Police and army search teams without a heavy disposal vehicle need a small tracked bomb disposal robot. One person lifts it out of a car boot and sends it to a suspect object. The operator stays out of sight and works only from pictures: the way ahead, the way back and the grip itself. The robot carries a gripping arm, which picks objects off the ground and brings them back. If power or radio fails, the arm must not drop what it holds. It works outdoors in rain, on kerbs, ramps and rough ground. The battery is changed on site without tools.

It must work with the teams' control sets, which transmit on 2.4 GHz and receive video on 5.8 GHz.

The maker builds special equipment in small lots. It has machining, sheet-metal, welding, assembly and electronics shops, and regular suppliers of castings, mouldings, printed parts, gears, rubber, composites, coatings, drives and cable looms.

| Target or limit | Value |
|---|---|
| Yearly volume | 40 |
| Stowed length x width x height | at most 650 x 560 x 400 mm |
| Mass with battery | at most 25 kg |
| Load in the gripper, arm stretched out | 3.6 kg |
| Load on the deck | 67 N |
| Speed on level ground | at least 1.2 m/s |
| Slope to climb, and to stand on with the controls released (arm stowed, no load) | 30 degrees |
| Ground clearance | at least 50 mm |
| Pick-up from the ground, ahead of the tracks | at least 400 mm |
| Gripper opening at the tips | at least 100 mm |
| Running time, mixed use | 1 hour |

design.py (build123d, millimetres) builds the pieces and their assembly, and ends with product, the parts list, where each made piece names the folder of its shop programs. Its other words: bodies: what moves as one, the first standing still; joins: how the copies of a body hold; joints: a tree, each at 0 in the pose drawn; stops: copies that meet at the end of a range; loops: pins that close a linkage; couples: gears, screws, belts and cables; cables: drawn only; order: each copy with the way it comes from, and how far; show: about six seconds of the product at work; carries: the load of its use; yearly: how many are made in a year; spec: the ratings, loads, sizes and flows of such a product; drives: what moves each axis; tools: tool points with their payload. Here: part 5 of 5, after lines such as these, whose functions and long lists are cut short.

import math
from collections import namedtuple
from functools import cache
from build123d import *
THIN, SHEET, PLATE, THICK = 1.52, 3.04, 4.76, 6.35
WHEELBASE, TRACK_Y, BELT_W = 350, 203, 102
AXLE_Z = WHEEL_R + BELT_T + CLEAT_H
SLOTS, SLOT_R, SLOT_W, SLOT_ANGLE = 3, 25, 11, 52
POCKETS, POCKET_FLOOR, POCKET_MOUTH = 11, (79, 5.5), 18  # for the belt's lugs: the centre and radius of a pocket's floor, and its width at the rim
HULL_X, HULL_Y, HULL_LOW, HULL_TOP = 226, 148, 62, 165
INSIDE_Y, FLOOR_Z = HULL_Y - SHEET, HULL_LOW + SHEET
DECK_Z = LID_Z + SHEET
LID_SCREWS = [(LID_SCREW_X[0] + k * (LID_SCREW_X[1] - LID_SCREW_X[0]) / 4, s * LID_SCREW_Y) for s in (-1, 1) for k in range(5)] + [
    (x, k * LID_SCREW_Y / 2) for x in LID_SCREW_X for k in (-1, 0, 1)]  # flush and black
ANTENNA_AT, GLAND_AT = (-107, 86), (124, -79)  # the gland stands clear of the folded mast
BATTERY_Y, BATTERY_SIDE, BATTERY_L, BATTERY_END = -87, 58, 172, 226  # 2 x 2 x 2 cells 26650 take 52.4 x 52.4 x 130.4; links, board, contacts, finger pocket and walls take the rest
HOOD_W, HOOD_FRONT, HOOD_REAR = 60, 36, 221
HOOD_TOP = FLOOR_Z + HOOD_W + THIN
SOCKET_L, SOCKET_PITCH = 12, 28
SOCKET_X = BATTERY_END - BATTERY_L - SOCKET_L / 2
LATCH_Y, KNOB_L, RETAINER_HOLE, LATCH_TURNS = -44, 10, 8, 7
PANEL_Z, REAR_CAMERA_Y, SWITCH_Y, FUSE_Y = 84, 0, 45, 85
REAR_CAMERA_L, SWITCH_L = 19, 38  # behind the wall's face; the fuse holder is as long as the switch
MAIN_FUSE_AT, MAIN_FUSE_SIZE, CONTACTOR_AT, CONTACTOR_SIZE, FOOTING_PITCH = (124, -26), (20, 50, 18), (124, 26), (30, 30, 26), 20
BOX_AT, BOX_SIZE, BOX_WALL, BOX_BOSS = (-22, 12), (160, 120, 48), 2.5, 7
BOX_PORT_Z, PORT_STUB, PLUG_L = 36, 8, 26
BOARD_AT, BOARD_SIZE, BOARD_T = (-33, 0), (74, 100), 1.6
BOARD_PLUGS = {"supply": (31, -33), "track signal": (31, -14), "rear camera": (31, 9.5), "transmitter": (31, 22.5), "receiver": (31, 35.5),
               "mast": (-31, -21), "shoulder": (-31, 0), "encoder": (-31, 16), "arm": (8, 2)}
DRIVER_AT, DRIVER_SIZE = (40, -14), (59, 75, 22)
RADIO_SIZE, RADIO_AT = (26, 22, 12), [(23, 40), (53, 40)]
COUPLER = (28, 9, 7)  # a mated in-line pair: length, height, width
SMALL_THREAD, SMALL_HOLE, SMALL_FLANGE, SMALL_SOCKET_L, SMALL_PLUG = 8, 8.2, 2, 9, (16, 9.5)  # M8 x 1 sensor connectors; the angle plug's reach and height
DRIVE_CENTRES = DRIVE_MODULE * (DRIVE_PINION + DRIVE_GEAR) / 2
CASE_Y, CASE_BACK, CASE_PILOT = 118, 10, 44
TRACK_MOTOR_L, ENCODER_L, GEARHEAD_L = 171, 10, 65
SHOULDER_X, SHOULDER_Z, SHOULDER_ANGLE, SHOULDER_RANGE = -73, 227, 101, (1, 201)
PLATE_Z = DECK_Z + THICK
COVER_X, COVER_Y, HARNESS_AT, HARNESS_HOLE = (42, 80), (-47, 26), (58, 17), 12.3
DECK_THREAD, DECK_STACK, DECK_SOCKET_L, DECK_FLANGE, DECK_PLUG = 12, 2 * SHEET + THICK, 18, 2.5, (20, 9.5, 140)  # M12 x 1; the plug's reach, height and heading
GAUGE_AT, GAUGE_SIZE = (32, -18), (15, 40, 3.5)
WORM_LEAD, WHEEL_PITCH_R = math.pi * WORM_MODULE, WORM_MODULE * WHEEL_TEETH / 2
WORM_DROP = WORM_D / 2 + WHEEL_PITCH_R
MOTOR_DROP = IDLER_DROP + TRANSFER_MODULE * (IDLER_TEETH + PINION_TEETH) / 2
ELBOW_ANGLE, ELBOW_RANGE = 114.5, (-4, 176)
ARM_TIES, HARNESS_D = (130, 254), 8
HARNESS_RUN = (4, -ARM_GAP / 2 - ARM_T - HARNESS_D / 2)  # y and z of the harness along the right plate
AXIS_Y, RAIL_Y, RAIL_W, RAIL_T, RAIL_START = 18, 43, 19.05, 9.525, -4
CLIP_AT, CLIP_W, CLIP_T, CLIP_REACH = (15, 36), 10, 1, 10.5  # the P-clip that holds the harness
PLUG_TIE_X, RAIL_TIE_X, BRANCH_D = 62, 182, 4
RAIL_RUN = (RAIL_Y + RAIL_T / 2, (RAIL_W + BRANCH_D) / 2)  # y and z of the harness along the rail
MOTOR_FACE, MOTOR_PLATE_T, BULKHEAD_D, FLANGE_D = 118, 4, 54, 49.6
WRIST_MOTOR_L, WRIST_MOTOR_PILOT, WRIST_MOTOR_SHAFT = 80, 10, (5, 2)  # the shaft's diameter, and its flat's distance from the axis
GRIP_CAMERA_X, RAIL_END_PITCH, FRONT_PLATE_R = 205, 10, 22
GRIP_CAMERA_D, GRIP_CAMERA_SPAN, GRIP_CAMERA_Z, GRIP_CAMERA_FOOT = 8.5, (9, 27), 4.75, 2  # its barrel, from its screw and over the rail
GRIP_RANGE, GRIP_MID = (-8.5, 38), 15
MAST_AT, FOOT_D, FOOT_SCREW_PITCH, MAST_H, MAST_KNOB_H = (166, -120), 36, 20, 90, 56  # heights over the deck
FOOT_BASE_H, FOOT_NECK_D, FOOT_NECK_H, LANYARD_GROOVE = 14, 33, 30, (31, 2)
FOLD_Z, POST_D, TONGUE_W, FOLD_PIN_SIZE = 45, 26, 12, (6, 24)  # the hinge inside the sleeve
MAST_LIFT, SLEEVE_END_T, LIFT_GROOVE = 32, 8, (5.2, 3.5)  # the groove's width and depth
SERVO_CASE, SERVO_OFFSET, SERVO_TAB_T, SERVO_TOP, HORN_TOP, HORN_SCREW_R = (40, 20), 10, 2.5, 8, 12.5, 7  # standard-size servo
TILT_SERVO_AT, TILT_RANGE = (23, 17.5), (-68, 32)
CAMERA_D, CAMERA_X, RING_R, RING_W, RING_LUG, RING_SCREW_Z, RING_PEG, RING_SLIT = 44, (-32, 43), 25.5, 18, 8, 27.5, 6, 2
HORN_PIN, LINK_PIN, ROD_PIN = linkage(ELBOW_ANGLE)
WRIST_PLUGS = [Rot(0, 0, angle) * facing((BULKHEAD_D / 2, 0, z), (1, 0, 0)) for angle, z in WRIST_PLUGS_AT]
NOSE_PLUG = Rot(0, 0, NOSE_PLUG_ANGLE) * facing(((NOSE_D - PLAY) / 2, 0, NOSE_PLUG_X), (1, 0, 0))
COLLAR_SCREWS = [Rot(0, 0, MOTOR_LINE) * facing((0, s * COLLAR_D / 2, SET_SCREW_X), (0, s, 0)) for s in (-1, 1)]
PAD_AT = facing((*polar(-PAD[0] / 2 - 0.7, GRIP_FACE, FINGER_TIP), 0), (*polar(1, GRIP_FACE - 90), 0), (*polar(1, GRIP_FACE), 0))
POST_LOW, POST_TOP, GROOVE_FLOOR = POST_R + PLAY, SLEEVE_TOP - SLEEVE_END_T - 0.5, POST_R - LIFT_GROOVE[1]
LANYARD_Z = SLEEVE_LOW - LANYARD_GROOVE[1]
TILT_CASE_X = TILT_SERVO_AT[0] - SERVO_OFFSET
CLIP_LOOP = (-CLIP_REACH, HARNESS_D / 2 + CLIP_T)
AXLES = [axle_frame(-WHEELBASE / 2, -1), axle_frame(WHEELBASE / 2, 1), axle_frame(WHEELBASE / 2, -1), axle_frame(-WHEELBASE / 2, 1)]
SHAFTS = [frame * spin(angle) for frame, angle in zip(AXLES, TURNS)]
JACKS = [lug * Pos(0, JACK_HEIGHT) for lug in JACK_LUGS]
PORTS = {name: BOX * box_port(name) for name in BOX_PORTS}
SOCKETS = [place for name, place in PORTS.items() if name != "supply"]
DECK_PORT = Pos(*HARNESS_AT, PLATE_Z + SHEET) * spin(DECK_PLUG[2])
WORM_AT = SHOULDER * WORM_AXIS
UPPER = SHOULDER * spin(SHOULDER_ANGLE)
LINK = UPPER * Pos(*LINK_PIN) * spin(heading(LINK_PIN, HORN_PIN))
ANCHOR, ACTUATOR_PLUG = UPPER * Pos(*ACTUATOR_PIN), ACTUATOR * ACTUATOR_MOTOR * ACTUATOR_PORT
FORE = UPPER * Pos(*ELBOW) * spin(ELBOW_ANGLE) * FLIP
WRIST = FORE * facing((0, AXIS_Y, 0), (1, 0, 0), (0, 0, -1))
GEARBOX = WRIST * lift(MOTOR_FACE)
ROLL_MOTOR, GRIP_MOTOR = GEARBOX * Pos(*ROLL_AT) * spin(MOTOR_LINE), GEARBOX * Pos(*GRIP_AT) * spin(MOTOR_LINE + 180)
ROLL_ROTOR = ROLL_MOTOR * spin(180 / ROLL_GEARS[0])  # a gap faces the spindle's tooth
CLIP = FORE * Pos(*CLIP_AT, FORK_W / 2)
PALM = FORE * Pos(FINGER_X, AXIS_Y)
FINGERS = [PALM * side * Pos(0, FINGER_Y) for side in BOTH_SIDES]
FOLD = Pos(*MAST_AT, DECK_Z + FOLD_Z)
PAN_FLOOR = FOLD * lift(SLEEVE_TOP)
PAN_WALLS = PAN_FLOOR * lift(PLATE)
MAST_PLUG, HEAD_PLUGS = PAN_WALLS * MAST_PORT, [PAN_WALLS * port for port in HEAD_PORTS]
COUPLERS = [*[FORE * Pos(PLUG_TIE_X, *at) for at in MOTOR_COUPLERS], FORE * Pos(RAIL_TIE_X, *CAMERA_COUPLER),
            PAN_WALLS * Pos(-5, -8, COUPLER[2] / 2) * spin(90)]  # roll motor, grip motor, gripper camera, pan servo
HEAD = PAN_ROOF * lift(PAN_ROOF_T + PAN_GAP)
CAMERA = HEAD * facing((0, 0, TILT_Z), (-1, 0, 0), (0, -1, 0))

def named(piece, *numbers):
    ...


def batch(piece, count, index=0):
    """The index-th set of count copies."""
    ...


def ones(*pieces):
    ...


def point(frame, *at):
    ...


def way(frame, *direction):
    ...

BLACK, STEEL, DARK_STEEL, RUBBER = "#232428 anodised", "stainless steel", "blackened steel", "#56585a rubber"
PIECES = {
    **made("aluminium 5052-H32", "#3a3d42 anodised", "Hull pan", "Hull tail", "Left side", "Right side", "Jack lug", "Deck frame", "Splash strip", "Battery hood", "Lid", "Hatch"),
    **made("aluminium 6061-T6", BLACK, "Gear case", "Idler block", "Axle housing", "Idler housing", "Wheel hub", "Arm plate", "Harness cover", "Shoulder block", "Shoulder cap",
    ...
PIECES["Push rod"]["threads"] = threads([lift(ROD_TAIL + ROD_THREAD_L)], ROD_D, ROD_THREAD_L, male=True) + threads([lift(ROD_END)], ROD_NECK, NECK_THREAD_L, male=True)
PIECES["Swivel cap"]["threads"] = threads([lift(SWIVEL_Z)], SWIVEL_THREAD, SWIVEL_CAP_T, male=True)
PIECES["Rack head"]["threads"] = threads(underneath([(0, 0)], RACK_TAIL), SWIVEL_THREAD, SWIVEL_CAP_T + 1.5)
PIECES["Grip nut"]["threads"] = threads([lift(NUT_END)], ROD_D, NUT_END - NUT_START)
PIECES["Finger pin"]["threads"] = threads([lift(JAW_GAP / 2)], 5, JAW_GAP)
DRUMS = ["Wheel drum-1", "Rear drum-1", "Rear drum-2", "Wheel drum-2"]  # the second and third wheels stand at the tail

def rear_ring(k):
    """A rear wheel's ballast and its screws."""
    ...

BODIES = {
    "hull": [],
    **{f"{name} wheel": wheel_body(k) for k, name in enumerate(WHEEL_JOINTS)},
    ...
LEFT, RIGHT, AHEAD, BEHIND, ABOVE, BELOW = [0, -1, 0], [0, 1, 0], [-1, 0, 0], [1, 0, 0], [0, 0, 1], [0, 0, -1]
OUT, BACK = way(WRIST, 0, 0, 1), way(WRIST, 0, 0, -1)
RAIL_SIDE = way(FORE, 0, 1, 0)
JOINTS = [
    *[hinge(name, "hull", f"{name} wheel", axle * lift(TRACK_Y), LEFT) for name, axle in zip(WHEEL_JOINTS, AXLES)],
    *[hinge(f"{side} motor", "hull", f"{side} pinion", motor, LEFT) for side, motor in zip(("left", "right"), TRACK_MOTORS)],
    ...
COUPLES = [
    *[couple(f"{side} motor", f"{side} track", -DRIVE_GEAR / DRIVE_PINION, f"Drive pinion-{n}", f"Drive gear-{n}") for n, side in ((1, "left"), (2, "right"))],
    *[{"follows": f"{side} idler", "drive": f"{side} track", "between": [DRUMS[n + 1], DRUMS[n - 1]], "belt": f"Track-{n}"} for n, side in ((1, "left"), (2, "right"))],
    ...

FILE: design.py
def pairs(join, first, second, count):
    return [[a, b, join] for a, b in zip(batch(first, count), batch(second, count))]


JOINS = [
    # Screws in metal go in with a sealing thread locker, and the flanges on hull and deck on a non-setting sealant; neither is listed as glue
    # The hull is TIG welded, then hard anodised
    *[[a, b, "weld"] for a in ones("Hull pan", "Hull tail", "Deck frame") for b in ones("Left side", "Right side")],
    *[["Hull pan-1", b, "weld"] for b in ones("Hull tail", "Deck frame", "Battery hood", "Splash strip")], ["Hull tail-1", "Deck frame-1", "weld"],
    ["Jack lug-1", "Left side-1", "weld"], ["Jack lug-2", "Right side-1", "weld"],
    *[[nut, "Hull tail-1", "press"] for nut in batch("Clinch nut", 3)],
    ["Hatch gasket-1", "Hatch-1", "glue"], ["Hatch washer-1", "Hatch-1", "glue"], ["Charge gauge-1", "Arm plate-1", "glue"],
    ["Receiver-1", "Electronics box-1", "glue"], ["Video transmitter-1", "Electronics box-1", "glue"],
    ["Lead coupler-4", "Pan floor-1", "glue"], *pairs("glue", "Finger pad", "Finger", 2), ["Pan bearing cup-1", "Pan roof-1", "glue"], ["Pan bearing cone-1", "Pan hub-1", "press"],
    *[[tie, "Right arm plate-1", "tie"] for tie in batch("Arm tie", 2)],
    *[["Plug tie-1", held, "tie"] for held in ["Forearm rail-1", *batch("Lead coupler", 2)]], *[["Rail tie-1", held, "tie"] for held in ("Forearm rail-1", "Lead coupler-3")],
    ["Knob retainer-1", "Hatch-1", "press"],
    *[[seal, host, "press"] for seal, host in zip(batch("Axle seal", 4), batch("Axle housing", 2) + batch("Idler housing", 2))],
    *[[f"{ring} bearing cone-{k + 1}", axle, "press"] for ring in ("Inner", "Outer") for k, axle in enumerate(batch("Drive axle", 2) + batch("Idler axle", 2))],
    *pairs("glue", "Drive gear", "Drive axle", 2), *pairs("glue", "Drive pinion", "Track motor shaft", 2),
    *[[f"{piece}-{n}", host, "press"] for n in (1, 2) for piece, host in (("Gearbox dowel", "Bulkhead-1"), ("Rocker plate", "Rocker hub-1"), ("Elbow bush", "Elbow block-1"))],
    ["Wrist bearing cone-1", "Wrist spindle-1", "press"], ["Wrist bearing cup-2", "Wrist tube-1", "press"], ["Worm bearing cone-2", "Worm-1", "press"], ["Idler pin-1", "Motor hanger-1", "press"],
    ["Shoulder bush-1", "Shoulder block-1", "press"], ["Shoulder bush-2", "Shoulder cap-1", "press"], ["Transfer gear-1", "Worm-1", "glue"], ["Shoulder pinion-1", "Shoulder motor shaft-1", "glue"],
    *[[copy, "Shoulder shaft-1", "press"] for copy in ones("Worm wheel", "Left arm plate", "Right arm plate")],
    ["Fold pin-1", "Mast foot-1", "press"], ["Sprocket peg-1", "Camera ring-1", "press"], ["Camera ring-1", "Mast camera-1", "clamp"],
]


def put(copies, direction=None, travel=40, **more):
    step = {"put": [copies] if isinstance(copies, str) else copies, **more}
    return {**step, "from": direction, "travel": travel} if direction else step


def group(name, *steps):
    return {"group": name, "steps": list(steps)}


def against(direction):
    return [-v for v in direction]


def bearing(name, n):
    return [f"{name} bearing cup-{n}", f"{name} bearing cone-{n}"]


def axle_steps(k):
    """From inside the hull: gear case or idler block. From outside: the axle, with both bearings pressed on by their inner rings, then housing and wheel."""
    n, out = k + 1, way(AXLES[k], 0, 0, 1)
    inboard, to_middle = against(out), -math.copysign(1, AXLES[k].position.X)
    if k < 2:
        inside = [put(f"Gear case-{n}"), put([f"Track motor-{n}", f"Track motor shaft-{n}"], inboard), put(batch("Gearhead screw", 4, k), out), put(f"Drive pinion-{n}", out)]
        block, shaft = [group(f"block {n}", *inside)], [put(f"Drive axle-{n}"), put(f"Gear key-{n}", way(SHAFTS[k], 1, 0, 0), 10), put(f"Drive gear-{n}", inboard)]
        shell, fixing, lift_off = f"Axle housing-{n}", [put(batch("Housing screw", 4, k), out, 30)], 1
    else:
        along = way(JACKS[k - 2], 0, 0, 1)
        jack = [group(f"jack {n}", put(f"Jack bolt-{n - 2}"), put(f"Jack nut-{n - 2}", against(along), 50)), put(f"@jack {n}", along, 50)]
        block, shaft = [], [put(f"Idler axle-{n - 2}")]
        shell, fixing, lift_off = f"Idler housing-{n - 2}", [put(batch("Slide screw", 4, k - 2), out, 30), *jack], 7
    return [
        *block, put(f"@block {n}" if block else f"Idler block-{n - 2}", path=[[0, lift_off * inboard[1], 0], [WHEELBASE / 2 * to_middle, 0, 0], [0, 22 * inboard[1], 0], [0, 0, 130]]),
        group(f"axle {n}", *shaft, put(bearing("Inner", n), inboard), put(bearing("Outer", n), out, 90)), put(f"@axle {n}", out, 60),
        group(f"housing {n}", put(shell), put(f"Axle seal-{n}", out)), put(f"@housing {n}", out, 100), *fixing,
        group(f"wheel {n}", put(f"Wheel hub-{n}"), put(DRUMS[k], inboard), put(batch("Hub screw", SLOTS, k), inboard),
              *[put(copy, side) for copy, side in zip(rear_ring(k), [out, inboard, inboard, inboard])], put(f"Outer disc-{n}", out), put(batch("Rim screw", POCKETS, k), out)),
        put(f"Hub key-{n}", way(SHAFTS[k], 1, 0, 0), 10), put(f"@wheel {n}", out, 60), put(f"Axle washer-{n}", out), put(f"Axle screw-{n}", out)]


SHOULDER_STEPS = group(
    "shoulder", put("Shoulder block-1"), put("Shoulder bush-1", LEFT), put(bearing("Worm", 1), AHEAD, 60),
    group("shaft", put("Shoulder shaft-1"), put("Wheel key-1", way(UPPER, 1, 0, 0), 10), put("Worm wheel-1", LEFT)), put("@shaft", RIGHT, 60),
    group("cap", put("Shoulder cap-1"), put("Shoulder bush-2", RIGHT)), put("@cap", RIGHT), put(batch("Cap screw", 3), RIGHT),
    group("worm", put("Worm-1"), put(bearing("Worm", 2), AHEAD)), put("@worm", AHEAD, 60, lead=WORM_LEAD, at=point(WORM_AT, 0, 0, 0)), put("Worm shim-1", AHEAD),
    put(batch("Grease plug", 2), ABOVE), put("Grease plug-3", BEHIND),
    group("idler", put("Idler pin-1"), put("Idler gear-1", BEHIND)),
    group("hanger", put("Motor hanger-1"), put("@idler", AHEAD), put("Idler washer-1", BEHIND), put("Idler screw-1", BEHIND)),
    put("@hanger", AHEAD), put(batch("Hanger screw", 2), AHEAD), put("Transfer gear-1", AHEAD), put("Gear cover-1", AHEAD), put(batch("Gear cover screw", 2), AHEAD))
FOREARM_STEPS = group(
    "forearm", put("Motor plate-1"), put(ones("Roll motor", "Roll motor shaft"), BACK), put(ones("Grip motor", "Grip motor can", "Grip motor shaft"), BACK),
    put(batch("Wrist motor screw", 4), OUT), put("Nut washer-1", OUT), group("wrist gears", put("Grip nut-1"), put("Grip pinion-1", way(GRIP_MOTOR, 1, 0, 0), 15)),
    put("@wrist gears", OUT), put("Roll pinion-1", OUT), put("Pinion screw-1", way(ROLL_ROTOR, 0, 1, 0), 10), put("Pinion screw-2", way(GRIP_MOTOR, 0, 1, 0), 10),
    put("Nut washer-2", OUT), put("Push rod-1", OUT), put("Rod guide-1", OUT, 150),
    group("bulkhead", put("Bulkhead-1"), put(batch("Gearbox dowel", 2), BACK), *[put(f"Grease plug-{n}", way(GEARBOX * place, 0, 0, 1)) for n, place in enumerate(WRIST_PLUGS, 4)]),
    put("@bulkhead", OUT, 170), put(batch("Motor plate screw", 2), BACK, 100),
    group("spindle", put("Wrist spindle-1"), put(bearing("Wrist", 1), OUT, 110)),
    group("wrist", put("Wrist tube-1"), put(bearing("Wrist", 2), OUT), put("@spindle", BACK, 130)),
    put("@wrist", OUT, 140), put(batch("Bulkhead screw", 4), OUT, 100),
    group("rail", put("Elbow block-1"), put("Elbow bush-1", RIGHT), put("Elbow bush-2", LEFT), put("Harness clip-1", RIGHT), put("Clip screw-1", LEFT), put("Clip nut-1", RIGHT),
          put("Forearm rail-1", RAIL_SIDE), put(batch("Elbow screw", 2), RAIL_SIDE)),
    put("@rail", RAIL_SIDE, 80), put(batch("Rail screw", 2), RAIL_SIDE), put("Front plate-1", OUT, 70), put(batch("Front plate screw", 2), OUT),
    put("Nose screw-1", RIGHT), put("Nose screw-2", LEFT), put("Grease plug-6", way(WRIST * NOSE_PLUG, 0, 0, 1)), put("Gripper camera-1", RAIL_SIDE), put("Camera screw-1", RAIL_SIDE),
    put("Lead coupler-2", LEFT), put("Lead coupler-1", LEFT), put("Lead coupler-3", RIGHT), put(ones("Plug tie", "Rail tie"), in_place="tied"),
    put("Swivel cap-1", OUT), put(ones("Swivel washer", "Swivel cage"), OUT), put("Swivel nut-1", OUT), put("Rack head-1", OUT),
    group("collar", put("Wrist collar-1"), put(ones("Thrust cage", "Thrust washer"), BACK)), put("@collar", OUT, 90),
    *[put(f"Collar screw-{n}", way(WRIST * place, 0, 0, 1)) for n, place in enumerate(COLLAR_SCREWS, 1)],
    put("Palm plate-1", RIGHT), put(batch("Palm screw", 2), RIGHT), put(batch("Finger pin", 2), LEFT), put(batch("Finger screw", 2), RIGHT),
    *[step for n, finger in enumerate(FINGERS, 1) for step in (
        group(f"finger {n}", put(f"Finger-{n}"), put(f"Finger pad-{n}", way(finger * PAD_AT, 0, 0, 1), 10)), put(f"@finger {n}", LEFT, 30))],
    put("Palm plate-2", LEFT), put(batch("Palm screw", 2, 1) + batch("Finger screw", 2, 1), LEFT),
    put("Pivot shaft-2", LEFT, 50))
ARM_BACK_WAY = way(UPPER, 0, -1, 0)
ARM_STEPS = [
    put("Right arm plate-1", RIGHT), put("Shoulder washer-2", RIGHT), put("Shoulder screw-2", RIGHT),
    group("rocker", put("Rocker hub-1"), put("Rocker plate-1", LEFT), put("Rocker plate-2", RIGHT), put("Pivot shaft-1", LEFT, 50)), put("@rocker", LEFT, 60), put("Pivot screw-2", RIGHT),
    FOREARM_STEPS, put("@forearm", LEFT, 80), put("Pivot screw-4", RIGHT),
    put("Left arm plate-1", LEFT), put("Shoulder washer-1", LEFT), put(["Shoulder screw-1", "Pivot screw-1", "Pivot screw-3"], LEFT),
    group("link", put("Elbow link-1"), put(batch("Pivot sleeve", 2), LEFT)), put("@link", way(LINK, 0, -1, 0), 60),
    group("actuator", put(ones("Actuator case", "Actuator motor", "Actuator wiper", "Actuator rod")), put("Pivot sleeve-3", LEFT), put("Actuator plug-1", way(ACTUATOR_PLUG, 0, 0, 1), 10)),
    put("@actuator", ARM_BACK_WAY), put(batch("Anchor spacer", 2), ARM_BACK_WAY), put("Anchor pin-1", LEFT, 60),
    *[put(f"Anchor {part}-{n}", side, 20) for n, side in ((1, LEFT), (2, RIGHT)) for part in ("washer", "screw")],
    put(["Fork screw-1"] + batch("Rocker screw", 2), LEFT), put(batch("Rocker nut", 2), RIGHT), put("Deck plug-1", ABOVE), put(batch("Arm tie", 2), in_place="tied")]

MAST_STEPS = group(
    "mast", put("Mast sleeve-1"), put("Pan floor-1", ABOVE), put(batch("Post screw", 2), ABOVE), put("Lead coupler-4", ABOVE),
    group("pan box", put("Pan box-1"), put("Mast socket-1", RIGHT), put("Mast nut-1", path=[[0, -16, 0], [0, 0, 50]]),
          put(batch("Head socket", 2), BEHIND), put(batch("Head nut", 2), path=[[-7, 0, 0], [0, 0, 50]])), put("@pan box", ABOVE, 60),
    group("pan", put("Pan roof-1"), put(ones("Servo", "Servo horn"), BELOW), put(batch("Servo screw", 4), BELOW)), put("@pan", ABOVE, 60), put(batch("Tie screw", 4), BELOW, 90),
    group("pan hub", put("Pan hub-1"), put(bearing("Pan", 1), BELOW)), put("@pan hub", ABOVE),
    group("pan plate", put("Pan plate-1"), put(batch("Servo post", 2), ABOVE), put(batch("Servo post screw", 2), BELOW)), put("@pan plate", ABOVE), put(batch("Horn screw", 4), ABOVE),
    put(["Servo-2", "Servo horn-2"], LEFT, 70), put(named("Servo screw", 5, 6), LEFT), put("Servo sprocket-1", LEFT), put(batch("Sprocket screw", 4), LEFT),
    put("Upright-2", RIGHT), put(batch("Upright screw", 2, 1), RIGHT),
    group("camera", put("Camera ring-1"), put(ones("Mast camera", "Camera window"), BEHIND, 80), put(batch("Ring screw", 2), LEFT), put("Sprocket peg-1", LEFT), put("Tilt sprocket-1", LEFT)),
    put("@camera", ABOVE, 60), put("Pivot sleeve-5", RIGHT), put("Trunnion washer-2", RIGHT), put("Trunnion screw-2", RIGHT), put("Chain-1", in_place="opened"),
    put("Upright-1", LEFT), put(batch("Upright screw", 2), LEFT), put("Pivot sleeve-4", LEFT), put("Trunnion washer-1", LEFT), put("Trunnion screw-1", LEFT),
    put(batch("Head plug", 2), BEHIND))
ORDER = [
    put("Hull pan-1"), put("Battery hood-1", ABOVE, 120), put("Left side-1", LEFT), put("Right side-1", RIGHT), put("Jack lug-1", LEFT), put("Jack lug-2", RIGHT), put("Deck frame-1", BEHIND, 420),
    put("Hull tail-1", BEHIND), put("Splash strip-1", ABOVE), put(batch("Clinch nut", 3), path=[[-60, 0, 0], [0, 0, 120]]),
    put("Battery socket-1", path=[[-30, 0, 0], [0, 0, 100]]), put(batch("Socket screw", 2), ABOVE),
    put(ones("Rear camera", "Power switch", "Fuse holder", "Carry handle"), BEHIND), put(batch("Panel nut", 3), path=[[-60, 0, 0], [0, 0, 120]]),
    put(batch("Handle cap", 2), BEHIND), put(batch("Handle screw", 2), BEHIND),
    *[step for k in range(4) for step in axle_steps(k)], put(batch("Track", 2), in_place="opened"),
    put(ones("Main fuse", "Contactor"), ABOVE, 120), put(batch("Floor screw", 4, 1), BELOW),
    group("electronics", put("Electronics box-1"), put(ones("Control board", "Track driver", "Receiver", "Video transmitter"), ABOVE, 60), put(batch("Board screw", 8), ABOVE, 60),
          *[put(f"Box socket-{n}", way(place, 0, 0, 1)) for n, place in enumerate(SOCKETS, 1)], put("Supply gland-1", RIGHT),
          *[put(f"Panel nut-{n}", path=[way(place, 0, 0, -7), [0, 0, 40]]) for n, place in enumerate(PORTS.values(), 6)],
          put("Box lid-1", ABOVE), put(batch("Box screw", 4), ABOVE)), put("@electronics", ABOVE, 120), put(batch("Floor screw", 4), BELOW),
    # The mast cable is threaded down through its gland before its box plug is wired on
    # The deck's four leads are long enough to be plugged in from outside the box while the deck is held 120 mm above the hull
    *[put(f"Box plug-{n}", path=[way(place, 0, 0, 8), [0, 0, 100]]) for n, place in enumerate(SOCKETS, 1)],
    group("deck", put("Lid-1"),
          group("arm base", put("Arm plate-1"), SHOULDER_STEPS, put("@shoulder", ABOVE, 70), put(batch("Block screw", 4), BELOW), put("Charge gauge-1", ABOVE)),
          put("@arm base", ABOVE, 70), put("Harness cover-1", ABOVE), put("Deck socket-1", ABOVE), put("Deck nut-1", BELOW),
          put(batch("Plate screw", 4) + batch("Cover screw", 2), ABOVE), put(batch("Plate nut", 6), BELOW),
          put(ones("Shoulder motor", "Shoulder motor shaft"), BEHIND), put(batch("Shoulder motor screw", 4), AHEAD), put("Shoulder pinion-1", AHEAD),
          put(ones("Arm rest", "Antenna", "Mast gland", "Mast foot"), ABOVE), put(batch("Rest screw", 2) + batch("Foot screw", 2) + named("Panel nut", 4, 5), BELOW)),
    put("Lid seal-1", ABOVE), put("@deck", ABOVE, 70), put(batch("Lid screw", len(LID_SCREWS)), ABOVE), *ARM_STEPS,
    put("Mast post-1", ABOVE), put("Fold pin-1", LEFT), MAST_STEPS, put("@mast", ABOVE, 60), put("Lift screw-1", BEHIND), put("Mast knob-1", BEHIND), put("Mast plug-1", RIGHT, 20),
    put("Battery-1", BEHIND, BATTERY_L + 20),
    group("hatch", put("Hatch-1"), put("Hatch gasket-1", AHEAD), put("Hatch washer-1", AHEAD), put(ones("Hinge on hull", "Hinge on hatch"), BEHIND), put(batch("Hatch screw", 2), BEHIND),
          put(ones("Knob retainer", "Hatch knob"), BEHIND)),
    put("@hatch", BEHIND), put(batch("Hinge screw", 2), BEHIND),
]


def cable(d, finish, *runs):
    """A smooth run through (body, frame, points ...); a point of six numbers also gives the direction there."""
    stations = [(body, frame, at) for body, frame, *points in runs for at in points]
    spots = [Vector(point(frame, *at[:3])) for _, frame, at in stations]
    bearings = [(spots[min(k + 1, len(spots) - 1)] - spot).normalized() if k == 0 else (spot - spots[k - 1]).normalized() for k, spot in enumerate(spots)]
    through = []
    for k, (body, frame, at) in enumerate(stations):
        along = Vector(way(frame, *at[3:])) if at[3:] else bearings[k] + bearings[min(k + 1, len(spots) - 1)]
        through.append([body, list(spots[k]), [round(v, 4) for v in along.normalized()]])
    return {"d": d, "finish": finish, "through": through}


def inside(name, across=0, heading_z=1):
    """Where a lead meets a socket or gland from inside the box."""
    return "hull", PORTS[name], (across, 0, -PORT_STUB, 0, 0, heading_z)


def outside(name, across=0, heading_z=1):
    return "hull", PORTS[name], (across, 0, PLUG_L, 0, 0, heading_z)


def on_board(plug):
    x, y = BOARD_PLUGS[plug]
    return BOX_AT[0] + BOARD_AT[0] + x, BOX_AT[1] + BOARD_AT[1] + y, FLOOR_Z + BOX_BOSS + BOARD_T, 0, 0, 1


def on_driver(y, heading_z=1, x=23.5, z=14):
    return BOX_AT[0] + DRIVER_AT[0] + x, BOX_AT[1] + DRIVER_AT[1] + y, FLOOR_Z + BOX_BOSS + z, 0, 0, heading_z


def hull(*points):
    return "hull", Location(), *points


def upward(at, *heights):
    return [(*at, z, 0, 0, 1) for z in heights]


def at_coupler(n, end, going):
    """Where a lead meets an end (-1 or 1) of a coupler, on its way in or out."""
    return "forearm" if n < 3 else "mast", COUPLERS[n], (end * COUPLER[0] / 2, 0, 0, going, 0, 0)


def at_small_plug(body, place, going):
    return body, place, (SMALL_PLUG[0], 0, SMALL_PLUG[1], going, 0, 0)


RED, LEAD, SLEEVING = "red rubber", "black rubber", "#38393c rubber"
MOTOR_Z, MOTOR_END = AXLE_Z + DRIVE_CENTRES, TRACK_MOTOR_L - CASE_Y
PANEL_END, SOCKET_FACE = HULL_X - SWITCH_L, SOCKET_X - SOCKET_L / 2
FUSE_TOP, CONTACTOR_TOP, RADIO_TOP = FLOOR_Z + MAIN_FUSE_SIZE[2], FLOOR_Z + CONTACTOR_SIZE[2], FLOOR_Z + BOX_WALL + RADIO_SIZE[2]
FUSE_IN, FUSE_OUT = [(MAIN_FUSE_AT[0], MAIN_FUSE_AT[1] + s * 18, FUSE_TOP) for s in (-1, 1)]
CONTACTOR_IN, CONTACTOR_OUT = [(CONTACTOR_AT[0], CONTACTOR_AT[1] + s * 6, CONTACTOR_TOP) for s in (-1, 1)]
CONTACTOR_FRONT, CONTACTOR_BACK = [CONTACTOR_AT[0] + s * CONTACTOR_SIZE[0] / 2 for s in (-1, 1)]
MAST_RUN = outside("mast"), hull((-95, -96, 97, -1, 0, -0.25), (-118, -116, 87, 0, -1, -0.25), (-96, -137, 80, 1, 0, 0), (10, -134, 84), (60, -130, 126), (104, -100, 137, 1, 0.9, 0.1),
                                 *upward(GLAND_AT, DECK_Z - 8, DECK_Z + 25))
ARM_RUN = ("hull", DECK_PORT, (DECK_PLUG[0], 0, DECK_PLUG[1], 1, 0, 0)), hull((12, 43, 174, -1, 0.1, -0.15), (-38, 42, 176, -1, 0, 0.3), (-74, 38, 214)), ("upper arm", UPPER, (40, 4, HARNESS_RUN[1] - 3))
CLIP_END, BRANCH_END = ("forearm", CLIP, (CLIP_W / 2, *CLIP_LOOP, 1, 0, 0)), ("forearm", FORE, (PLUG_TIE_X + 14, *RAIL_RUN, 1, 0, 0))
MAST_SOCKET_END = "mast", MAST_PLUG, (0, 0, -DECK_SOCKET_L, 0, 0, -1)
WRIST_MOTOR_END = MOTOR_FACE - WRIST_MOTOR_L

# Supply rails
#   25.6 V, 50 A: battery (60 A peak), socket (60 A), main fuse, contactor (70 A) and track driver, on 6 mm2; both tracks at peak take 40 A
#   25.6 V, 10 A: from the main fuse through the panel fuse and the power switch to the control board and the contactor's coil, on 1.5 mm2;
#     the switch so cuts every drive, and loss of radio signal stops them
#   12 V, 2 A: converter U7, for the cameras and the transmitter
#   5 V, 1 A: converter U5, for receiver, controller, encoder and video; 5 V, 3 A twice: converters U8 and U9, one for each servo
# Drivers and their cables
#   track motors, 5.5 A rated and 20 A peak: track driver, 2 x 2.5 mm2 each; their encoders come back in the same leads
#   shoulder motor, 2.1 A: bridge U1, limited to 2.9 A, 2 x 0.75 mm2; its encoder comes back in the same lead, is zeroed on the arm rest, and keeps the range
#   elbow actuator, 1.7 A, roll and grip motors, 0.5 and 0.6 A: bridges U2, U3 and U4, limited to 1.9, 0.8 and 1 A, through the arm harness; each has its own plug
#     the actuator's limit switches and end stops lie at the ends of the elbow's range
#   each bridge reports its current, and the controller switches off a motor that stalls for 0.3 s; the worm and the screws then hold their loads
#   with the arm off its rest, the controller keeps the tracks to a crawl, and at the tilt sensor's limit stops them and the arm's reach
#   pan and tilt servos, 2 A each at stall: their own rails and two pulse outputs, through the mast cable
#   mast, gripper and rear cameras: 12 V rail, and 75 ohm inputs to video buffer U10 and switch U6, through the mast cable, the arm harness and a lead of its own
#   microphone: through the mast cable and the board to the transmitter; receiver and transmitter: a twin coaxial lead to the antenna
#   charge gauge: the board's supply, through two cores of the mast cable; the receiver also sends the battery's voltage to the operator
CABLES = [
    # Battery, main fuse, contactor and track driver
    cable(4.2, RED, hull((SOCKET_FACE, BATTERY_Y + 8, 112, -1, 0, 0), (27, -77, 127, 0, 0.2, 1), (43, -70, 141, 1, 0.4, 0), (84, -52, 138), (114, -45, 116), (*FUSE_IN, 0, 0, -1))),
    cable(4.2, RED, hull((*FUSE_OUT, 0, 0, 1), (FUSE_OUT[0], FUSE_OUT[1], CONTACTOR_TOP, 0, 0, 1), (FUSE_OUT[0], 6, 105, 0, 1, 0), (*CONTACTOR_IN, 0, 0, -1))),
    cable(4.2, RED, hull((*CONTACTOR_OUT, 0, 0, 1), (122, 52, 108), (106, 96, 92), (58, 117, 96, -1, 0, 0)), outside("supply", -2.2, -1), inside("supply", -2.2, -1), hull((41.5, 38, 101, 0, -1, 0), on_driver(24, -1))),
    cable(4.2, LEAD, hull((SOCKET_FACE, BATTERY_Y - 8, 112, -1, 0, 0), (26, -93, 127, 0, 0.2, 1), (42, -87, 143, 1, 0.5, 0), (92, -46, 141), (100, 10, 116), (93, 56, 84), (80, 104, 80), (52, 124, 90, -1, 0, 0.3)),
          outside("supply", 2.2, -1), inside("supply", 2.2, -1), hull((37, 30, 104), on_driver(12, -1))),
    cable(2, LEAD, hull((SOCKET_FACE, BATTERY_Y - 14, 114, -1, 0, 0), (HOOD_FRONT - 4, BATTERY_Y - 14, 123, 0, 0, 1), (SOCKET_X - 2.5, BATTERY_Y - SOCKET_PITCH / 2, HOOD_TOP + 1.2, 1, 0, -0.5))),  # bonds the hull, by a ring lug on a masked spot
    # Panel fuse, power switch, coil and control board
    cable(3, RED, hull((CONTACTOR_BACK, CONTACTOR_IN[1], 72, 1, 0, 0), (154, 36, 71), (164, 72, 76), (PANEL_END, FUSE_Y, PANEL_Z - 4, 1, 0, 0))),
    cable(3, RED, hull((PANEL_END, FUSE_Y, PANEL_Z + 4, -1, 0, 0), (PANEL_END - 20, (FUSE_Y + SWITCH_Y) / 2, PANEL_Z + 4), (PANEL_END, SWITCH_Y, PANEL_Z + 4, 1, 0, 0))),
    cable(2, RED, hull((PANEL_END, SWITCH_Y - 4, PANEL_Z + 1, -1, 0, 0), (CONTACTOR_BACK, 36, 86, -1, 0, 0))),
    cable(2, LEAD, hull((CONTACTOR_FRONT, 20, 70, -1, 0, 0), (80, -6, 69), (68, -40, 70), (50, -51.5, 71, -1, 0, 0), (34, -52.5, 72, -1, -0.2, 0.1), (22, -70, 84), (26, -86, 101), (SOCKET_FACE, BATTERY_Y - 2, 107, 1, 0, 0))),
    cable(3, RED, hull((PANEL_END, SWITCH_Y, PANEL_Z - 4, -1, 0, 0), (165, 26, 80), (150, -10, 90), (122, -24, 96)), outside("control", 0, -1)),
    cable(3, RED, inside("control", 0, -1), hull((26, -21, 104), (-8, -21, 98), (*on_board("supply")[:3], 0, 0, -1))),
    cable(2.5, LEAD, hull(on_driver(4), (28, -4, 99), (-8, -15, 98), (on_board("supply")[0], -17, on_board("supply")[2], 0, 0, -1))),
    # Track motors and their encoders
    cable(3.5, LEAD, hull(on_driver(-22), (28, -24, 105, -1, 0, 0), (4, -24, 103, -1, 0, 0)), inside("right track")),
    cable(2, LEAD, hull(on_driver(-22, 1, -23.5, BOARD_T), (-7, -27, 95)), inside("right track", 2.8)),
    cable(6, LEAD, outside("right track"), hull((-8, -96, 122, 0.2, 0, 1), (18, -82, 149), (100, -62, 149), (152, -74, 143, 1, 0, 0), (WHEELBASE / 2, -MOTOR_END, MOTOR_Z + 12, 0, 1, 0))),
    cable(3.5, LEAD, hull(on_driver(-8), (26, -8, 104, -1, 0.3, 0), (-40, 36, 108), (-70, 43, 105)), inside("left track")),
    cable(2, LEAD, hull(on_driver(22, 1, -23.5, BOARD_T), (-16, 26, 102, -1, 0.3, 0.2), (-66, 40, 104)), inside("left track", 2.8)),
    cable(6, LEAD, outside("left track"), hull((-147, 64, 101, 0, 1, 0), (-159, 92, 113, -1, 0, 0.85), (-WHEELBASE / 2, 70, MOTOR_Z, 0, -1, 0), (-WHEELBASE / 2, MOTOR_END, MOTOR_Z, 0, -1, 0))),
    # Signals inside the box, antenna and rear camera
    cable(2, LEAD, hull(on_board("track signal"), (-15, -2, 86, 1, 0, 0), on_driver(0, -1, -23.5, BOARD_T))),
    cable(2, LEAD, hull(on_board("receiver"), (-12, 49, 91, 1, 0, 0), (-2, 50, RADIO_TOP, 0, 0, -1))),
    cable(1.5, RED, hull(on_driver(26), (30, 28, 98), (8, 38, 94), (2, 46, RADIO_TOP, 0, 0, -1))),  # the battery's voltage
    cable(2, LEAD, hull(on_board("transmitter"), (-12, 37, 92), (10, 43, 93), (22, 46, RADIO_TOP, 0, 0, -1))),
    cable(2, LEAD, hull(*upward((38, 46), RADIO_TOP), (40, 45, 92)), inside("antenna", 1.5)),
    cable(2, LEAD, hull(*upward((6, 56), RADIO_TOP), (14, 52, 93), (34, 46, 95)), inside("antenna", -1.5)),
    cable(4, LEAD, outside("antenna"), hull((104, 62, 108, 0, 1, 0.4), (84, 88, 120, -1, 0.3, 0.1), (20, 80, 122), (-40, 104, 140), (-84, 96, 138), *upward(ANTENNA_AT, DECK_Z - 8))),
    cable(3, LEAD, hull(on_board("rear camera"), (-10, 20, 96), (26, 14, 99)), inside("rear camera")),
    cable(3, LEAD, outside("rear camera"), hull((104, 7, 90), (130, 5, 78), (170, 1, 74), (HULL_X - REAR_CAMERA_L, REAR_CAMERA_Y, PANEL_Z, 1, 0, 0))),
    # The shoulder's motor and encoder, with a service loop
    cable(3, LEAD, hull(on_board("shoulder"), (-82, 22, 95), (-73, 44, 98)), inside("shoulder")),
    cable(2.5, LEAD, hull(on_board("encoder"), (-80, 38, 92)), inside("shoulder", 2.8)),
    cable(5, LEAD, outside("shoulder"), hull((-96, 124, 108, -1, 0, 0.3), (-124, 98, 122, 0, -1, 0.2), (-92, 66, 128, 1, -0.1, 0), (-4, 58, 138, 1, 0, 0), (27, 30, SHOULDER_Z - WORM_DROP - MOTOR_DROP, 0, -1, 0), (27, 16, SHOULDER_Z - WORM_DROP - MOTOR_DROP, 0, -1, 0))),
    # The arm harness: with a service loop to the deck's socket; then low under the stowed actuator's motor, round the shoulder's right side, along the upper arm and in a loop round the elbow
    cable(4, LEAD, hull(on_board("arm"), (-43, 28, 97), (-32, 50, 100)), inside("arm")),
    cable(6, LEAD, outside("arm"), hull((-6, 126, 106, 1, 0.2, 0.3), (44, 124, 128), (100, 98, 136), (112, 48, 134, 0, -1, 0), (82, 18, 133, -1, 0, 0), *upward(HARNESS_AT, PLATE_Z + SHEET - DECK_SOCKET_L))),
    cable(HARNESS_D, SLEEVING, *ARM_RUN, ("upper arm", UPPER, *[(x, *HARNESS_RUN, 1, 0, 0) for x in (90, *ARM_TIES)], (273, 1, HARNESS_RUN[1] - 7), (300, -14, HARNESS_RUN[1] - 10), (336, -16, HARNESS_RUN[1] - 10)),
          ("forearm", FORE, (-26, 16, 32)), ("forearm", CLIP, (-CLIP_W / 2, *CLIP_LOOP, 1, 0, 0)), CLIP_END),
    # The actuator's two cores run in the harness's sleeve from the deck plug, and leave it beyond the shoulder
    cable(3, LEAD, *ARM_RUN, ("upper arm", UPPER, (53, 14, -42), (58, 14, -62)), at_small_plug("actuator", ACTUATOR_PLUG, -1)),
    # From the clip the other seven go on in a thinner sleeve, and end at the couplers of both motors and of the camera
    cable(BRANCH_D, SLEEVING, CLIP_END, ("forearm", FORE, (33, 39, 15), (PLUG_TIE_X - 6, *RAIL_RUN, 1, 0, 0)), BRANCH_END),
    cable(2, LEAD, BRANCH_END, ("forearm", FORE, (92, 44, 11.5), (101, 41.5, 2, 0, -0.1, -1), (92, 38.5, -11, -1, 0, 0)), at_coupler(0, 1, -1)),
    cable(2, LEAD, BRANCH_END, ("forearm", FORE, (85, 43, 12), (89.5, 40.5, 4, 0, -0.2, -1)), at_coupler(1, 1, -1)),
    cable(2, LEAD, BRANCH_END, at_coupler(2, -1, 1)),
    cable(2, LEAD, at_coupler(0, -1, -1), ("forearm", FORE, (36, 34, -13), (29, 24, -16, 0, -1, 0), (WRIST_MOTOR_END, 15, -16, 1, 0, 0))),
    cable(2, LEAD, at_coupler(1, -1, -1), ("forearm", FORE, (35.5, 31, -3, -0.3, -1, 0.3), (30, 19, 7, -0.2, -0.6, 1), (WRIST_MOTOR_END, 16, 16, 1, 0, 0))),
    cable(2, LEAD, at_coupler(2, 1, 1), ("forearm", FORE, (202, 54, 10), (GRIP_CAMERA_X + GRIP_CAMERA_SPAN[0], RAIL_Y + RAIL_T + GRIP_CAMERA_Z, 0, 1, 0, -0.3))),
    # The mast cable: a service loop under the deck, a bow that lets the mast fold, and a plug at the pan box; inside, its socket feeds the pan servo's coupler and the head's two sockets
    cable(4, LEAD, hull(on_board("mast"), (-81, -20, 95)), inside("mast")),
    cable(6, SLEEVING, *MAST_RUN, hull((126, -64, 214, 0.3, 1, 0.7), (146, -50, 218, 1, 0, -0.2), (165, -68, 224, 0.3, -1, 0.7)), ("mast", MAST_PLUG, (DECK_PLUG[0], 0, DECK_PLUG[1], -1, 0, 0))),
    *[cable(1.5, LEAD, MAST_SOCKET_END, ("mast", port, (0, 0, -SMALL_SOCKET_L, 0, 0, 1))) for port in HEAD_PLUGS],
    cable(1.5, LEAD, MAST_SOCKET_END, ("mast", PAN_WALLS, (-8, 4, 13), (-15, 9, 9, 0, 1, -0.3), (-10, 15, 4, 1, 0, 0)), at_coupler(3, 1, -1)),
    cable(1.5, LEAD, at_coupler(3, -1, -1), ("mast", PAN_WALLS, (-5, -27, 9, 0, 0, 1), (-5, -26.5, 23, 0, 0, 1), (-5, -SERVO_CASE[0] / 2, 29, 0, 1, 0))),
    cable(2.5, LEAD, at_small_plug("mast", HEAD_PLUGS[0], 1), ("mast", PAN_FLOOR, (46, -6, 52), (62, 6, 62), (62, 8, 84)),
          ("head", HEAD, (48, 8, TILT_SERVO_AT[1], -1, 0, 0), (TILT_CASE_X + SERVO_CASE[0] / 2, 8, TILT_SERVO_AT[1], -1, 0, 0))),
    # The camera's lead hangs in a loop, long enough for the camera's whole tilt
    cable(4, LEAD, at_small_plug("mast", HEAD_PLUGS[1], 1), ("mast", PAN_FLOOR, (50, 27, -22, 0.7, 1, 0), (70, 48, 6, 0.2, 0, 1), (77, 34, 62), (82, 13, 108)),
          ("camera", CAMERA, (0, -19, -CAMERA_X[1] - 34, 0, 1, 0), (0, 0, -CAMERA_X[1] - 13, 0, 0, 1))),
    # The gauge's two cores run in the mast cable's sleeve, and leave it above the gland
    cable(1.5, LEAD, *MAST_RUN, hull((116, -70, 199), (96, -53, 180), (76, -51, PLATE_Z + 1.5), (42, -50, PLATE_Z + 1.5), (GAUGE_AT[0], GAUGE_AT[1] - GAUGE_SIZE[1] / 2, PLATE_Z + 1.5, 0, 1, 0))),
    # A wire lanyard keeps the mast's knob
    cable(1, STEEL, ("hull", FOLD, (LANYARD_GROOVE[0] / 2, 0, LANYARD_Z + 1, 1, 0, 0), (44, -4, -23), (62, 4, -13, 0, 0.5, 1)),
          ("mast", FOLD, (44, 8, -2), (GROOVE_FLOOR + KNOB_L + 1, 0, MAST_KNOB_H - FOLD_Z - 4.5, -0.3, 0, 1))),
]

product = {
    "name": "Man-portable tracked bomb disposal robot",
    "yearly": 40,
    "pieces": PIECES,
    "bodies": BODIES,
    "joins": JOINS,
    "joints": JOINTS,
    "couples": COUPLES,
    "loops": [{"between": ["elbow link", "forearm"], "at": point(UPPER, *HORN_PIN, 0), "axis": LEFT},
              {"between": ["actuator rod", "rocker"], "at": point(UPPER, *ROD_PIN, 0), "axis": LEFT}],
    "stops": [{"joint": "mast fold", "at": end, "between": ["Mast post-1", "Mast foot-1"]} for end in (0, 90)]
    + [{"joint": "mast lift", "at": 0, "between": ["Mast sleeve-1", "Mast foot-1"]}, {"joint": "mast lift", "at": MAST_LIFT, "between": ["Lift screw-1", "Mast post-1"]},
       {"joint": "battery", "at": 0, "between": ["Battery-1", "Battery socket-1"]}, {"joint": "hatch", "at": 0, "between": ["Hatch washer-1", "Hull tail-1"]},
       {"joint": "gripper", "at": GRIP_RANGE[1], "between": ["Push rod-1", "Rod guide-1"]},
       *[{"joint": "elbow", "at": end - ELBOW_ANGLE, "between": ["Actuator rod-1", stop]} for end, stop in zip(ELBOW_RANGE, ones("Actuator case", "Actuator wiper"))],
       {"joint": "shoulder", "at": SHOULDER_RANGE[0] - SHOULDER_ANGLE, "between": ["Left arm plate-1", "Arm rest-1"]}],
    "drives": [
        *[{"joint": f"{side} track", "by": [f"Track motor-{n}", f"Track motor shaft-{n}"], "rated": 5.5, "peak": 20, "speed": 960} for n, side in ((1, "left"), (2, "right"))],
        {"joint": "shoulder", "by": ["Shoulder motor-1", "Shoulder motor shaft-1"], "rated": 40, "peak": 50, "speed": 13.5},
        # The least over the range: the lever is 14.7 mm stretched out, 44 at most and 12.5 folded flat, where 1400 N give 17.5 N m before the pins' friction
        {"joint": "elbow", "by": ["Actuator case-1", "Actuator rod-1"], "rated": 16.8, "peak": 19, "speed": 5.8},
        {"joint": "wrist", "by": ["Roll motor-1", "Roll motor shaft-1"], "rated": 2, "peak": 3, "speed": 185},
        {"joint": "gripper", "by": ["Grip motor-1", "Grip motor shaft-1"], "rated": 5, "peak": 9, "speed": 6.5},  # at each finger
        {"joint": "pan", "by": ["Servo-1", "Servo horn-1"], "rated": 0.4, "peak": 1.3, "speed": 150},
        {"joint": "tilt", "by": ["Servo-2", "Servo horn-2"], "rated": 0.49, "peak": 1.6, "speed": 120}],
    "tools": [{"on": "Wrist collar-1", "at": point(PALM, 70, 0, 0), "payload_kg": 3.6}],
    "carries": [{"on": ["Lid-1"], "newtons": 67}],
    "cables": CABLES,
    "order": ORDER,
    "show": [
        {"move": {"left track": 360, "right track": 360, "pan": -40, "tilt": -20}, "seconds": 1.2},
        {"move": {"shoulder": 42, "elbow": -42, "gripper": 34, "pan": 0, "tilt": -35}, "seconds": 1.4},
        {"move": {"wrist": 90}, "seconds": 0.6},
        {"move": {"gripper": -4}, "seconds": 0.7},
        {"move": {"shoulder": -10, "elbow": -75, "wrist": 270, "tilt": 20}, "seconds": 1.4},
        {"move": {"left track": 0, "right track": 0, "shoulder": 0, "elbow": 0, "wrist": 360, "gripper": 0, "pan": 55, "tilt": 0}, "seconds": 1.4}],
    "spec": {"grams": 23500, "volts": 25.6, "run_hours": 1, "size": [None, 2 * TRACK_Y + BELT_W, None]},
}
